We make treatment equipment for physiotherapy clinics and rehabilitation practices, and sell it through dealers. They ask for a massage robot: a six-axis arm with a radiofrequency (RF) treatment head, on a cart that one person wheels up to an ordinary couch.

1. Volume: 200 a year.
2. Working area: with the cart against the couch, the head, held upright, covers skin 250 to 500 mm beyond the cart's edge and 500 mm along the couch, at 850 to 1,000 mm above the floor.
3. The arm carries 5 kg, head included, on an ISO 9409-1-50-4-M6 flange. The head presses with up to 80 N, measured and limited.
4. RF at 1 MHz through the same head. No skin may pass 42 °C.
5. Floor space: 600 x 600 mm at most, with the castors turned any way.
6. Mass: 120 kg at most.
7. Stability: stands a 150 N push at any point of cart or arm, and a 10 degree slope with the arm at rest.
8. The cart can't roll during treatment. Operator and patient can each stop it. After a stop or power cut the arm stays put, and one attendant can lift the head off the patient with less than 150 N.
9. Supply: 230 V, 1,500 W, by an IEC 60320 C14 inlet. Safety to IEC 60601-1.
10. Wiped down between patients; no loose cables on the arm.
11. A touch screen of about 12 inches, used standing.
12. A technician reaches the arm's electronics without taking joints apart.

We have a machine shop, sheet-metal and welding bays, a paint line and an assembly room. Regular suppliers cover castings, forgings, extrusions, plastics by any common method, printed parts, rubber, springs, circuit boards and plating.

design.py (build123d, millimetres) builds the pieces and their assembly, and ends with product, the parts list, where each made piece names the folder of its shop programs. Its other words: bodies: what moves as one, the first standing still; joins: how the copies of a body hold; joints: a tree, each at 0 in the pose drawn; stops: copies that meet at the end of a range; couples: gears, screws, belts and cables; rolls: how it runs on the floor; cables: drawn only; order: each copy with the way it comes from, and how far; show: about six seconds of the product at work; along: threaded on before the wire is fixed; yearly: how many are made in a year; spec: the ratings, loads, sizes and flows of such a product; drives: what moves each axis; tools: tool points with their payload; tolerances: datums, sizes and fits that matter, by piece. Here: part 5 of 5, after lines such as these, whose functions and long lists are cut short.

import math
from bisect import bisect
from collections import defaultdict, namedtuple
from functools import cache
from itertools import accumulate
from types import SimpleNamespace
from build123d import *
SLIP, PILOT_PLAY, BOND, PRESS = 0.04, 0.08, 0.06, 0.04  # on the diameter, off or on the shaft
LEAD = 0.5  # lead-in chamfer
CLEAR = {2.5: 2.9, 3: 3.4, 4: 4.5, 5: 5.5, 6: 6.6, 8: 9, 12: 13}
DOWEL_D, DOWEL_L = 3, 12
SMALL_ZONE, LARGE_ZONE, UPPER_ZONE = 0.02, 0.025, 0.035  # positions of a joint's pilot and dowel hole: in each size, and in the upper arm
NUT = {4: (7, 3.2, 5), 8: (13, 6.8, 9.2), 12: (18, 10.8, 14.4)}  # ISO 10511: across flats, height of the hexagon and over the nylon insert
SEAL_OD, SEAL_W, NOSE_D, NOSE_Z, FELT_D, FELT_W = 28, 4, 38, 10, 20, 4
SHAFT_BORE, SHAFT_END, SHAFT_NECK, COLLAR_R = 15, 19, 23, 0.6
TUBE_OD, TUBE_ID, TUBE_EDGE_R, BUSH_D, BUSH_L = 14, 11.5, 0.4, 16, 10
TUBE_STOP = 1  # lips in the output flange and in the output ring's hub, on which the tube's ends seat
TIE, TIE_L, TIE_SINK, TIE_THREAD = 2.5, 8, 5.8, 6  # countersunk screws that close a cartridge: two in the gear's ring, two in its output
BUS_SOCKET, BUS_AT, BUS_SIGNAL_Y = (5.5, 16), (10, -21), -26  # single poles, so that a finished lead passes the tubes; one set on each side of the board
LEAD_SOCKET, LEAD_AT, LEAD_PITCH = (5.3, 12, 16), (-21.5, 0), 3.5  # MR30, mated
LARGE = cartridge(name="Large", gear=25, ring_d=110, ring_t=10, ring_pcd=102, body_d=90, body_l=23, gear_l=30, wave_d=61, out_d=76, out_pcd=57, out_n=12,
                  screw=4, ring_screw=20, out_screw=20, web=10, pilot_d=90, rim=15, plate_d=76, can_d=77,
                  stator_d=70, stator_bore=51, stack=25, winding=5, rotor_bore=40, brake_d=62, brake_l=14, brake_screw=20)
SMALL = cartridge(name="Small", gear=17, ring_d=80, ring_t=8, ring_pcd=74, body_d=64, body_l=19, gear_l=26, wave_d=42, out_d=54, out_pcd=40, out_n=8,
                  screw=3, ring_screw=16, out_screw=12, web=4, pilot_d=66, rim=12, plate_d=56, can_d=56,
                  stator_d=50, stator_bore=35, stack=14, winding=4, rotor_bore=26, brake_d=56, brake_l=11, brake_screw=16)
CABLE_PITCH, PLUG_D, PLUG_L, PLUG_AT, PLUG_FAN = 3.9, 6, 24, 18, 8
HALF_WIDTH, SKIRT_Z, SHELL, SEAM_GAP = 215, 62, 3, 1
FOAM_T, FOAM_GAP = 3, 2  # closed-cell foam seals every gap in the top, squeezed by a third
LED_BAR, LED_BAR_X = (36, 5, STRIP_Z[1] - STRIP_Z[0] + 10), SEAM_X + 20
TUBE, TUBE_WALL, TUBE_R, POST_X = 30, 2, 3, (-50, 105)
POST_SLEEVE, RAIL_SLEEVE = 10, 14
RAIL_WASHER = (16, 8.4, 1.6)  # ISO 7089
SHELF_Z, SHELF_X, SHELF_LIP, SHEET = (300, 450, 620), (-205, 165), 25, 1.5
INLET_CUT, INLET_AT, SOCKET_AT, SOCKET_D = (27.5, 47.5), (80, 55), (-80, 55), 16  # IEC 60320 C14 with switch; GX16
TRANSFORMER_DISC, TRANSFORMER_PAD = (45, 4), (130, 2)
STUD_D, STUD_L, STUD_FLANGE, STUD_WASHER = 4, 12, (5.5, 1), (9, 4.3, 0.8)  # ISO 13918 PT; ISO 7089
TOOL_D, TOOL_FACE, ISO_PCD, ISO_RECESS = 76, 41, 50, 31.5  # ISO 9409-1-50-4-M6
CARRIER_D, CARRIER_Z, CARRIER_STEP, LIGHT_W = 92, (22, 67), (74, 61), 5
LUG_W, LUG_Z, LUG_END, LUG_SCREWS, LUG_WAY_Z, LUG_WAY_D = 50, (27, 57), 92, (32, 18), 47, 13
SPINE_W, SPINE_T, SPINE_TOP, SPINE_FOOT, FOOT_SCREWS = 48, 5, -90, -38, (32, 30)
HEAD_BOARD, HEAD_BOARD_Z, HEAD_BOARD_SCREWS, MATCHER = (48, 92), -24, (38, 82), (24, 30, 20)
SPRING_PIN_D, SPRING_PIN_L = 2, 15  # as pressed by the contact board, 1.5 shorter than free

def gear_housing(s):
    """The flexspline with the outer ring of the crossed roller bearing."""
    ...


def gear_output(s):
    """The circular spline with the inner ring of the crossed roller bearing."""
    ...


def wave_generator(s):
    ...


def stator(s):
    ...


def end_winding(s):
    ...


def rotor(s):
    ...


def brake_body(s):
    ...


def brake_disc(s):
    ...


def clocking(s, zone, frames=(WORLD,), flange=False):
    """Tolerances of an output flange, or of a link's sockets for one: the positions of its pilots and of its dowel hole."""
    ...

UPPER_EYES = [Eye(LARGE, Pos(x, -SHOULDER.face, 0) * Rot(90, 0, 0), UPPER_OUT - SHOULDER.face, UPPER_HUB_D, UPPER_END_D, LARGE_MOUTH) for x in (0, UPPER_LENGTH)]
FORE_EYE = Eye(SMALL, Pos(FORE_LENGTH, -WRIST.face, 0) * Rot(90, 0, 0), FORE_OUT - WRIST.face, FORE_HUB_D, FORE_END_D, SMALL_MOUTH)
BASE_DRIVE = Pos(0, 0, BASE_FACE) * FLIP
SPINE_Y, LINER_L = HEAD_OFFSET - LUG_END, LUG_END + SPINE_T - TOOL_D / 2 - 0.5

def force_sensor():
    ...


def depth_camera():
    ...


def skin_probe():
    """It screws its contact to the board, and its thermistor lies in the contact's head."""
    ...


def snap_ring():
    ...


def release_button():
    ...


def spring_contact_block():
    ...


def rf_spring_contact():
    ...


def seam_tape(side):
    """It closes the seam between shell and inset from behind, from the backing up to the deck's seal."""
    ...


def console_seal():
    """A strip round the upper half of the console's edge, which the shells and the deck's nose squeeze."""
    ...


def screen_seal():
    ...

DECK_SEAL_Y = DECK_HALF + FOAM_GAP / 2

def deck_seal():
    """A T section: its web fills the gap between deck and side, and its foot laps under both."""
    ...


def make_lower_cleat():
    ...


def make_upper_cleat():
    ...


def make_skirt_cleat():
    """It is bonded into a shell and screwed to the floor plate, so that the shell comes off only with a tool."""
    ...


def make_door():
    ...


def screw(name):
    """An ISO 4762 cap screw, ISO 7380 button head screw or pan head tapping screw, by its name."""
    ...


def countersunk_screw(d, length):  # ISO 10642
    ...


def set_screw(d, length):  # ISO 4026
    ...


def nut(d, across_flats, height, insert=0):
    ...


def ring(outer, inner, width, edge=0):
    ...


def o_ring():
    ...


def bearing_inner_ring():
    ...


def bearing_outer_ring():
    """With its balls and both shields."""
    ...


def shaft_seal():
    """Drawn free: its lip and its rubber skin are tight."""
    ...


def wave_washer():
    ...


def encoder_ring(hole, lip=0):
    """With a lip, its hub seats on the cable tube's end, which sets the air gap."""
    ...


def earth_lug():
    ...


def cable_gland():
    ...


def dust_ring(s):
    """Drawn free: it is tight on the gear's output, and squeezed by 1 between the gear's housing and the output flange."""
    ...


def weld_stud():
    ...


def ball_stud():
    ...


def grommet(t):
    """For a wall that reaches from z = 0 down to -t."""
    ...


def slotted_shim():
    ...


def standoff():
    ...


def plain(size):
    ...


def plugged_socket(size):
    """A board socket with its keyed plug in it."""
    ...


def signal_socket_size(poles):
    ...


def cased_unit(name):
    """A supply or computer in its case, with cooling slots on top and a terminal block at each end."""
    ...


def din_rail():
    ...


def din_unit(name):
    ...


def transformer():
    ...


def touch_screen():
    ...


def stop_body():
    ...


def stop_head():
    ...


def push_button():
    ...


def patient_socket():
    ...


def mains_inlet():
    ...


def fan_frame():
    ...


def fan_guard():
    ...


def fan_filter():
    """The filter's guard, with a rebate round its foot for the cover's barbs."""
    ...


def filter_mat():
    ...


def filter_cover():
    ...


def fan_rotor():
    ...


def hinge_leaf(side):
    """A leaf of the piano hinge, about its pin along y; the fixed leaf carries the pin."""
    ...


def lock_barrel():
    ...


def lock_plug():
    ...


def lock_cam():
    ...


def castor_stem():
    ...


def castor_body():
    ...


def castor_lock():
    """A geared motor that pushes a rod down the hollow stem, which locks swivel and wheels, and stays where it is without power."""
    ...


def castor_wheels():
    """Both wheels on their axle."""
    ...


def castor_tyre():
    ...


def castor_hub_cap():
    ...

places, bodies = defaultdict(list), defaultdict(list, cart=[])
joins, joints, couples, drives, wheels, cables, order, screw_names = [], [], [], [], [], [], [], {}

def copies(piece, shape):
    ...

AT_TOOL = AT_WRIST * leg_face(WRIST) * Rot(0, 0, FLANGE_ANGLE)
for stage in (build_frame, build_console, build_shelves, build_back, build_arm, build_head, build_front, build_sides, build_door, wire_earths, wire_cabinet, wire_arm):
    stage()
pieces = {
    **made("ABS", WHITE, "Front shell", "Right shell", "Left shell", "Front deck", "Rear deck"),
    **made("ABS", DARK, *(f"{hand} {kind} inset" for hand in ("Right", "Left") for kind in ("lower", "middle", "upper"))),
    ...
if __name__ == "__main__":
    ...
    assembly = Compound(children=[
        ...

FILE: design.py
        *copies("Lower cleat", make_lower_cleat()),  # Lower cleat
        *copies("Upper cleat", make_upper_cleat()),  # Upper cleat
        *copies("Skirt cleat", make_skirt_cleat()),  # Skirt cleat
        *copies("Door", make_door()),  # Door
        *copies("Rail sleeve", ring(RAIL_SLEEVE, CLEAR[8], TUBE)),  # Rail sleeve
        *copies("Tapped sleeve", ring(POST_SLEEVE, 5, TUBE)),  # Tapped sleeve
        *copies("Post grommet", grommet(TUBE_WALL)),  # Post grommet
        *copies("Shelf grommet", grommet(SHEET)),  # Shelf grommet
        *copies("Ball stud", ball_stud()),  # Ball stud
        *copies("Shim", slotted_shim()),  # Shim
        *copies("Castor tyre", castor_tyre()),  # Castor tyre
        *copies("Castor hub cap", castor_hub_cap()),  # Castor hub cap
        *copies("Castor stem", castor_stem()),  # Castor stem
        *copies("Castor lock", castor_lock()),  # Castor lock
        *copies("Castor body", castor_body()),  # Castor body
        *copies("Castor wheels", castor_wheels()),  # Castor wheels
        *copies("Nut M12", nut(12, *NUT[12])),  # Nut M12
        *copies("Nut M8", nut(8, *NUT[8])),  # Nut M8
        *copies("Dowel 6x16", ring(6, 0, 16, LEAD)),  # Dowel 6x16
        *copies("Cable gland", cable_gland()),  # Cable gland
        *copies("Earth lug", earth_lug()),  # Earth lug
        *copies("Isolating transformer", transformer()),  # Isolating transformer
        *copies("Transformer disc", ring(TRANSFORMER_DISC[0], CLEAR[8], TRANSFORMER_DISC[1])),  # Transformer disc
        *copies("Transformer pad", ring(TRANSFORMER_PAD[0], CLEAR[8], TRANSFORMER_PAD[1])),  # Transformer pad
        *copies("Mains filter", cased_unit("Mains filter")),  # Mains filter
        *copies("Arm supply", cased_unit("Arm supply")),  # Arm supply
        *copies("Logic supply", din_unit("Logic supply")),  # Logic supply
        *copies("Backup supply", din_unit("Backup supply")),  # Backup supply
        *copies("DIN rail", din_rail()),  # DIN rail
        *copies("Nut M4", nut(4, *NUT[4])),  # Nut M4
        *copies("RF generator", cased_unit("RF generator")),  # RF generator
        *copies("Brake shunt", cased_unit("Brake shunt")),  # Brake shunt
        *copies("Arm controller", cased_unit("Arm controller")),  # Arm controller
        *copies("Vision computer", cased_unit("Vision computer")),  # Vision computer
        *copies("Contactor", din_unit("Contactor")),  # Contactor
        *copies("Safety relay", din_unit("Safety relay")),  # Safety relay
        *copies("LED driver", din_unit("LED driver")),  # LED driver
        *copies("Terminal strip", din_unit("Terminal strip")),  # Terminal strip
        *copies("Earth stud", weld_stud()),  # Earth stud
        *copies("Washer M4", ring(*STUD_WASHER)),  # Washer M4
        *copies("Washer M8", ring(*RAIL_WASHER)),  # Washer M8
        *copies("Console seal", console_seal()),  # Console seal
        *copies("Screen seal", screen_seal()),  # Screen seal
        *copies("Deck seal", deck_seal()),  # Deck seal
        *copies("Tail seal", plain((FOAM_T, 2 * DECK_SEAL_Y - FOAM_T, SHELL))),  # Tail seal
        *copies("Right seam tape", seam_tape(-1)),  # Right seam tape
        *copies("Left seam tape", seam_tape(1)),  # Left seam tape
        *copies("Fan frame", fan_frame()),  # Fan frame
        *copies("Fan rotor", fan_rotor()),  # Fan rotor
        *copies("Fan guard", fan_guard()),  # Fan guard
        *copies("Fan filter", fan_filter()),  # Fan filter
        *copies("Filter mat", filter_mat()),  # Filter mat
        *copies("Filter cover", filter_cover()),  # Filter cover
        *copies("Mains inlet", mains_inlet()),  # Mains inlet
        *copies("Patient socket", patient_socket()),  # Patient socket
        *copies("Socket nut", nut(SOCKET_D, 18, 2)),  # Socket nut
        *copies("Touch screen", touch_screen()),  # Touch screen
        *copies("Stop button body", stop_body()),  # Stop button body
        *copies("Stop button head", stop_head()),  # Stop button head
        *copies("Button nut", nut(22, 25, 3)),  # Button nut
        *copies("Push button", push_button()),  # Push button
        *copies("Large stator", stator(LARGE)),  # Large stator
        *copies("Large gear housing", gear_housing(LARGE)),  # Large gear housing
        *copies("Large brake", brake_body(LARGE)),  # Large brake
        *copies("Large winding", end_winding(LARGE)),  # Large winding
        *copies("Large rotor", rotor(LARGE)),  # Large rotor
        *copies("Large wave generator", wave_generator(LARGE)),  # Large wave generator
        *copies("Large brake disc", brake_disc(LARGE)),  # Large brake disc
        *copies("Large gear output", gear_output(LARGE)),  # Large gear output
        *copies("Bearing inner ring", bearing_inner_ring()),  # Bearing inner ring
        *copies("Bearing outer ring", bearing_outer_ring()),  # Bearing outer ring
        *copies("Shaft seal", shaft_seal()),  # Shaft seal
        *copies("Wave washer", wave_washer()),  # Wave washer
        *copies("Tube bush", ring(BUSH_D + PRESS, TUBE_OD + SLIP, BUSH_L, 0.3)),  # Tube bush
        *copies("Motor encoder ring", encoder_ring(SHAFT_END)),  # Motor encoder ring
        *copies("Output encoder ring", encoder_ring(TUBE_OD, TUBE_STOP)),  # Output encoder ring
        *copies("O-ring", o_ring()),  # O-ring
        *copies("Felt ring", ring(FELT_D, TUBE_OD - 0.5, FELT_W)),  # Felt ring
        *copies("Large dust ring", dust_ring(LARGE)),  # Large dust ring
        *copies("Dowel 3x12", ring(DOWEL_D, 0, DOWEL_L, 0.3)),  # Dowel 3x12
        *copies("Read head", plain((5, 5, 1))),  # Read head
        *copies("Bus socket", ring(BUS_SOCKET[0], 0, BUS_SOCKET[1], LEAD)),  # Bus socket
        *copies("Bus pin", ring(BUS_SOCKET[0], 0, BUS_SOCKET[1], 0.3)),  # Bus pin
        *copies("Lead socket", plugged_socket(LEAD_SOCKET)),  # Lead socket
        *copies("Socket 2 poles", plugged_socket(signal_socket_size(2))),  # Socket 2 poles
        *copies("Socket 3 poles", plugged_socket(signal_socket_size(3))),  # Socket 3 poles
        *copies("Socket 4 poles", plugged_socket(signal_socket_size(4))),  # Socket 4 poles
        *copies("Socket 5 poles", plugged_socket(signal_socket_size(5))),  # Socket 5 poles
        *copies("Socket 6 poles", plugged_socket(signal_socket_size(6))),  # Socket 6 poles
        *copies("Socket 7 poles", plugged_socket(signal_socket_size(7))),  # Socket 7 poles
        *copies("Standoff", standoff()),  # Standoff
        *copies("Small stator", stator(SMALL)),  # Small stator
        *copies("Small gear housing", gear_housing(SMALL)),  # Small gear housing
        *copies("Small brake", brake_body(SMALL)),  # Small brake
        *copies("Small winding", end_winding(SMALL)),  # Small winding
        *copies("Small rotor", rotor(SMALL)),  # Small rotor
        *copies("Small wave generator", wave_generator(SMALL)),  # Small wave generator
        *copies("Small brake disc", brake_disc(SMALL)),  # Small brake disc
        *copies("Small gear output", gear_output(SMALL)),  # Small gear output
        *copies("Small dust ring", dust_ring(SMALL)),  # Small dust ring
        *copies("In-line plug", ring(PLUG_D, 0, PLUG_L, 1)),  # In-line plug
        *copies("Force sensor", force_sensor()),  # Force sensor
        *copies("Depth camera", depth_camera()),  # Depth camera
        *copies("LED ring", ring(TOOL_D + 4, TOOL_D + 0.1, LIGHT_W)),  # LED ring
        *copies("Contact block", spring_contact_block()),  # Contact block
        *copies("RF transformer", plain(MATCHER)),  # RF transformer
        *copies("Cable liner", ring(LUG_WAY_D - BOND, LUG_WAY_D - 1, LINER_L)),  # Cable liner
        *copies("Cable bush", ring(10 - BOND, 8, SPINE_T)),  # Cable bush
        *copies("Spring contacts", ring(SPRING_PIN_D, 0, SPRING_PIN_L)),  # Spring contacts
        *copies("RF spring contact", rf_spring_contact()),  # RF spring contact
        *copies("Skin probe", skin_probe()),  # Skin probe
        *copies("Snap ring", snap_ring()),  # Snap ring
        *copies("Release button", release_button()),  # Release button
        *copies("Dowel 3x8", ring(DOWEL_D, 0, 8, 0.3)),  # Dowel 3x8
        *copies("LED bar", plain(LED_BAR)),  # LED bar
        *copies("Fixed hinge leaf", hinge_leaf(-1)),  # Fixed hinge leaf
        *copies("Moving hinge leaf", hinge_leaf(1)),  # Moving hinge leaf
        *copies("Lock barrel", lock_barrel()),  # Lock barrel
        *copies("Lock plug", lock_plug()),  # Lock plug
        *copies("Lock nut", nut(19, 22, 3)),  # Lock nut
        *copies("Lock cam", lock_cam()),  # Lock cam
        *copies("Cap screw M8x120", screw("ISO4762 M8x120")),  # Cap screw M8x120
        *copies("Button screw M4x6", screw("ISO7380 M4x6")),  # Button screw M4x6
        *copies("Cap screw M8x45", screw("ISO4762 M8x45")),  # Cap screw M8x45
        *copies("Cap screw M8x80", screw("ISO4762 M8x80")),  # Cap screw M8x80
        *copies("Cap screw M4x10", screw("ISO4762 M4x10")),  # Cap screw M4x10
        *copies("Button screw M4x8", screw("ISO7380 M4x8")),  # Button screw M4x8
        *copies("Cap screw M5x12", screw("ISO4762 M5x12")),  # Cap screw M5x12
        *copies("Button screw M5x8", screw("ISO7380 M5x8")),  # Button screw M5x8
        *copies("Button screw M4x40", screw("ISO7380 M4x40")),  # Button screw M4x40
        *copies("Cap screw M5x16", screw("ISO4762 M5x16")),  # Cap screw M5x16
        *copies("Set screw M2x5", set_screw(2, 5)),  # Set screw M2x5
        *copies("Cap screw M3x20", screw("ISO4762 M3x20")),  # Cap screw M3x20
        *copies("Button screw M3x5", screw("ISO7380 M3x5")),  # Button screw M3x5
        *copies("Cap screw M4x20", screw("ISO4762 M4x20")),  # Cap screw M4x20
        *copies("Cap screw M3x10", screw("ISO4762 M3x10")),  # Cap screw M3x10
        *copies("Cap screw M8x25", screw("ISO4762 M8x25")),  # Cap screw M8x25
        *copies("Cap screw M3x16", screw("ISO4762 M3x16")),  # Cap screw M3x16
        *copies("Cap screw M3x12", screw("ISO4762 M3x12")),  # Cap screw M3x12
        *copies("Countersunk screw M4x16", countersunk_screw(4, 16)),  # Countersunk screw M4x16
        *copies("Cap screw M6x16", screw("ISO4762 M6x16")),  # Cap screw M6x16
        *copies("Cap screw M5x10", screw("ISO4762 M5x10")),  # Cap screw M5x10
        *copies("Tapping screw 2.9x13", screw("TAPPING 2.9x13")),  # Tapping screw 2.9x13
        *copies("Cap screw M5x60", screw("ISO4762 M5x60")),  # Cap screw M5x60
        *copies("Cap screw M4x12", screw("ISO4762 M4x12")),  # Cap screw M4x12
        *copies("Tapping screw 2.9x9.5", screw("TAPPING 2.9x9.5")),  # Tapping screw 2.9x9.5
        *copies("Countersunk screw M2.5x8", countersunk_screw(TIE, TIE_L)),  # Countersunk screw M2.5x8
        *copies("Set screw M4x8", set_screw(4, 8)),  # Set screw M4x8
        *copies("Cap screw M5x25", screw("ISO4762 M5x25")),  # Cap screw M5x25
        *copies("Tapping screw 2.9x6.5", screw("TAPPING 2.9x6.5")),  # Tapping screw 2.9x6.5
    ])

product = {
    "name": "Physiotherapy massage robot on a cart",
    "yearly": 200,
    "pieces": pieces,
    "bodies": bodies,
    "joins": joins,
    "joints": joints,
    "couples": couples,
    "drives": drives,
    "stops": [{"joint": "door", "at": 0, "between": ["Door-1", "Door stop-1"]}],
    "tools": [{"on": "Tool flange-1", "at": list((AT_TOOL * Pos(0, 0, TOOL_FACE)).position), "payload_kg": 5}],
    "tolerances": {"Large output flange": clocking(LARGE, LARGE_ZONE, flange=True), "Small output flange": clocking(SMALL, SMALL_ZONE, flange=True),
                   "Arm base": clocking(LARGE, LARGE_ZONE, [BASE_DRIVE]), "Forearm hub": clocking(SMALL, SMALL_ZONE), "Tool flange": clocking(SMALL, SMALL_ZONE),
                   "Upper arm": clocking(LARGE, UPPER_ZONE, [e.at for e in UPPER_EYES]), "Forearm": clocking(SMALL, SMALL_ZONE, [FORE_EYE.at])},
    "rolls": {"along": [1, 0, 0], "wheels": wheels},
    # 230 V, 6.5 A: fused, switched inlet > filter > isolating transformer > arm supply, logic supply and RF generator (brown).
    # Earth (green): inlet > floor plate > fan panel, arm plate and door frame > door.
    # 48 V: arm supply > two contactors in series > controller's 30 A fuse and brake shunt (red, 4 mm2) > bus (red and black, 3.3 mm2 ETFE) > drive boards of J2, J1, J4, J3, J6, J5.
    # At rated torque and speed a large joint takes 6.6 A from the bus and a small one 3 A, 29 A in all; the controller plans moves within 18 A, bursts included, which keeps the mains within 1,500 W.
    # 24 V, 6.25 A: logic supply > terminal strip > controller, computer and screen, safety relay, both fans, LED driver (orange) > LED bars (white).
    # 24 V standby, 3 A, which outlasts a stop and a power cut: logic supply > backup supply (orange) > controller > castor locks (violet) and, by its 1 A fuse, bus (grey, with the CAN pair) > logic of all boards.
    # Each drive board: bridge > motor (blue; limited to 18 or 9 A peak, and by the winding's thermistor, grey), chopped 24 V output > brake (red and black), two read heads.
    # Head board: force sensor and camera (grey), light ring (white); the camera's data go to the computer (blue).
    # RF: generator > coaxial cable (brown) > isolating matching transformer > RF spring contacts > contact board > a capacitor for each contact. This side floats.
    # 3.3 V, floating, 10 mA: head board's isolator > spring contacts (grey) > contact board > a skin probe in each contact (white), and the RF's voltage and current.
    # The controller sets the RF by these, so that no contact passes 0.15 A, and gives it only while the head presses and moves, and no contact would reach 42 C within 30 s.
    # Stop button, patient's switch and the controller (force, speed, a contact over 42 C, watchdog) > safety relay > each contactor's coil and the RF interlock (yellow); the brakes then close.
    # The lower push button resets the relay, through both contactors' mirror contacts (yellow).
    # The upper one (grey) locks or frees all four castors; the arm runs only while their switches report them locked.
    # The release button on the head, while held, puts the standby line on the elbow's brake alone, past its controller (orange): the operator, with both hands on the head, swings it up.
    # The other five joints stay braked. If the arm is running, the elbow's drive reports the button and the arm is stopped.
    "cables": cables,
    "order": order,
    "show": [
        {"move": {"J2": -5, "J3": -15, "J5": 20}, "seconds": 1},
        {"move": {"J1": 21, "J2": -19, "J3": 3, "J4": 9, "J5": 15, "J6": -45}, "seconds": 0.9},
        {"move": {"J1": 33, "J2": -45, "J3": 39, "J4": 13, "J5": 2, "J6": -85}, "seconds": 0.9},
        {"move": {"J1": 16, "J2": -6, "J3": -14, "J4": 7, "J5": 19, "J6": 10}, "seconds": 1.2},
        {"move": {"J1": -32, "J2": -6, "J3": -17, "J4": -14, "J5": 19, "J6": 95}, "seconds": 1.4},
        {"move": {"J1": 0, "J2": 0, "J3": 0, "J4": 0, "J5": 0, "J6": 0}, "seconds": 1.2},
    ],
    "spec": {"grams": 90000,
             "volts": 230, "watts": 1500, "loads": [{"on": "Contact carrier-1", "newtons": 80, "way": [0, 0, 1]}]},
}
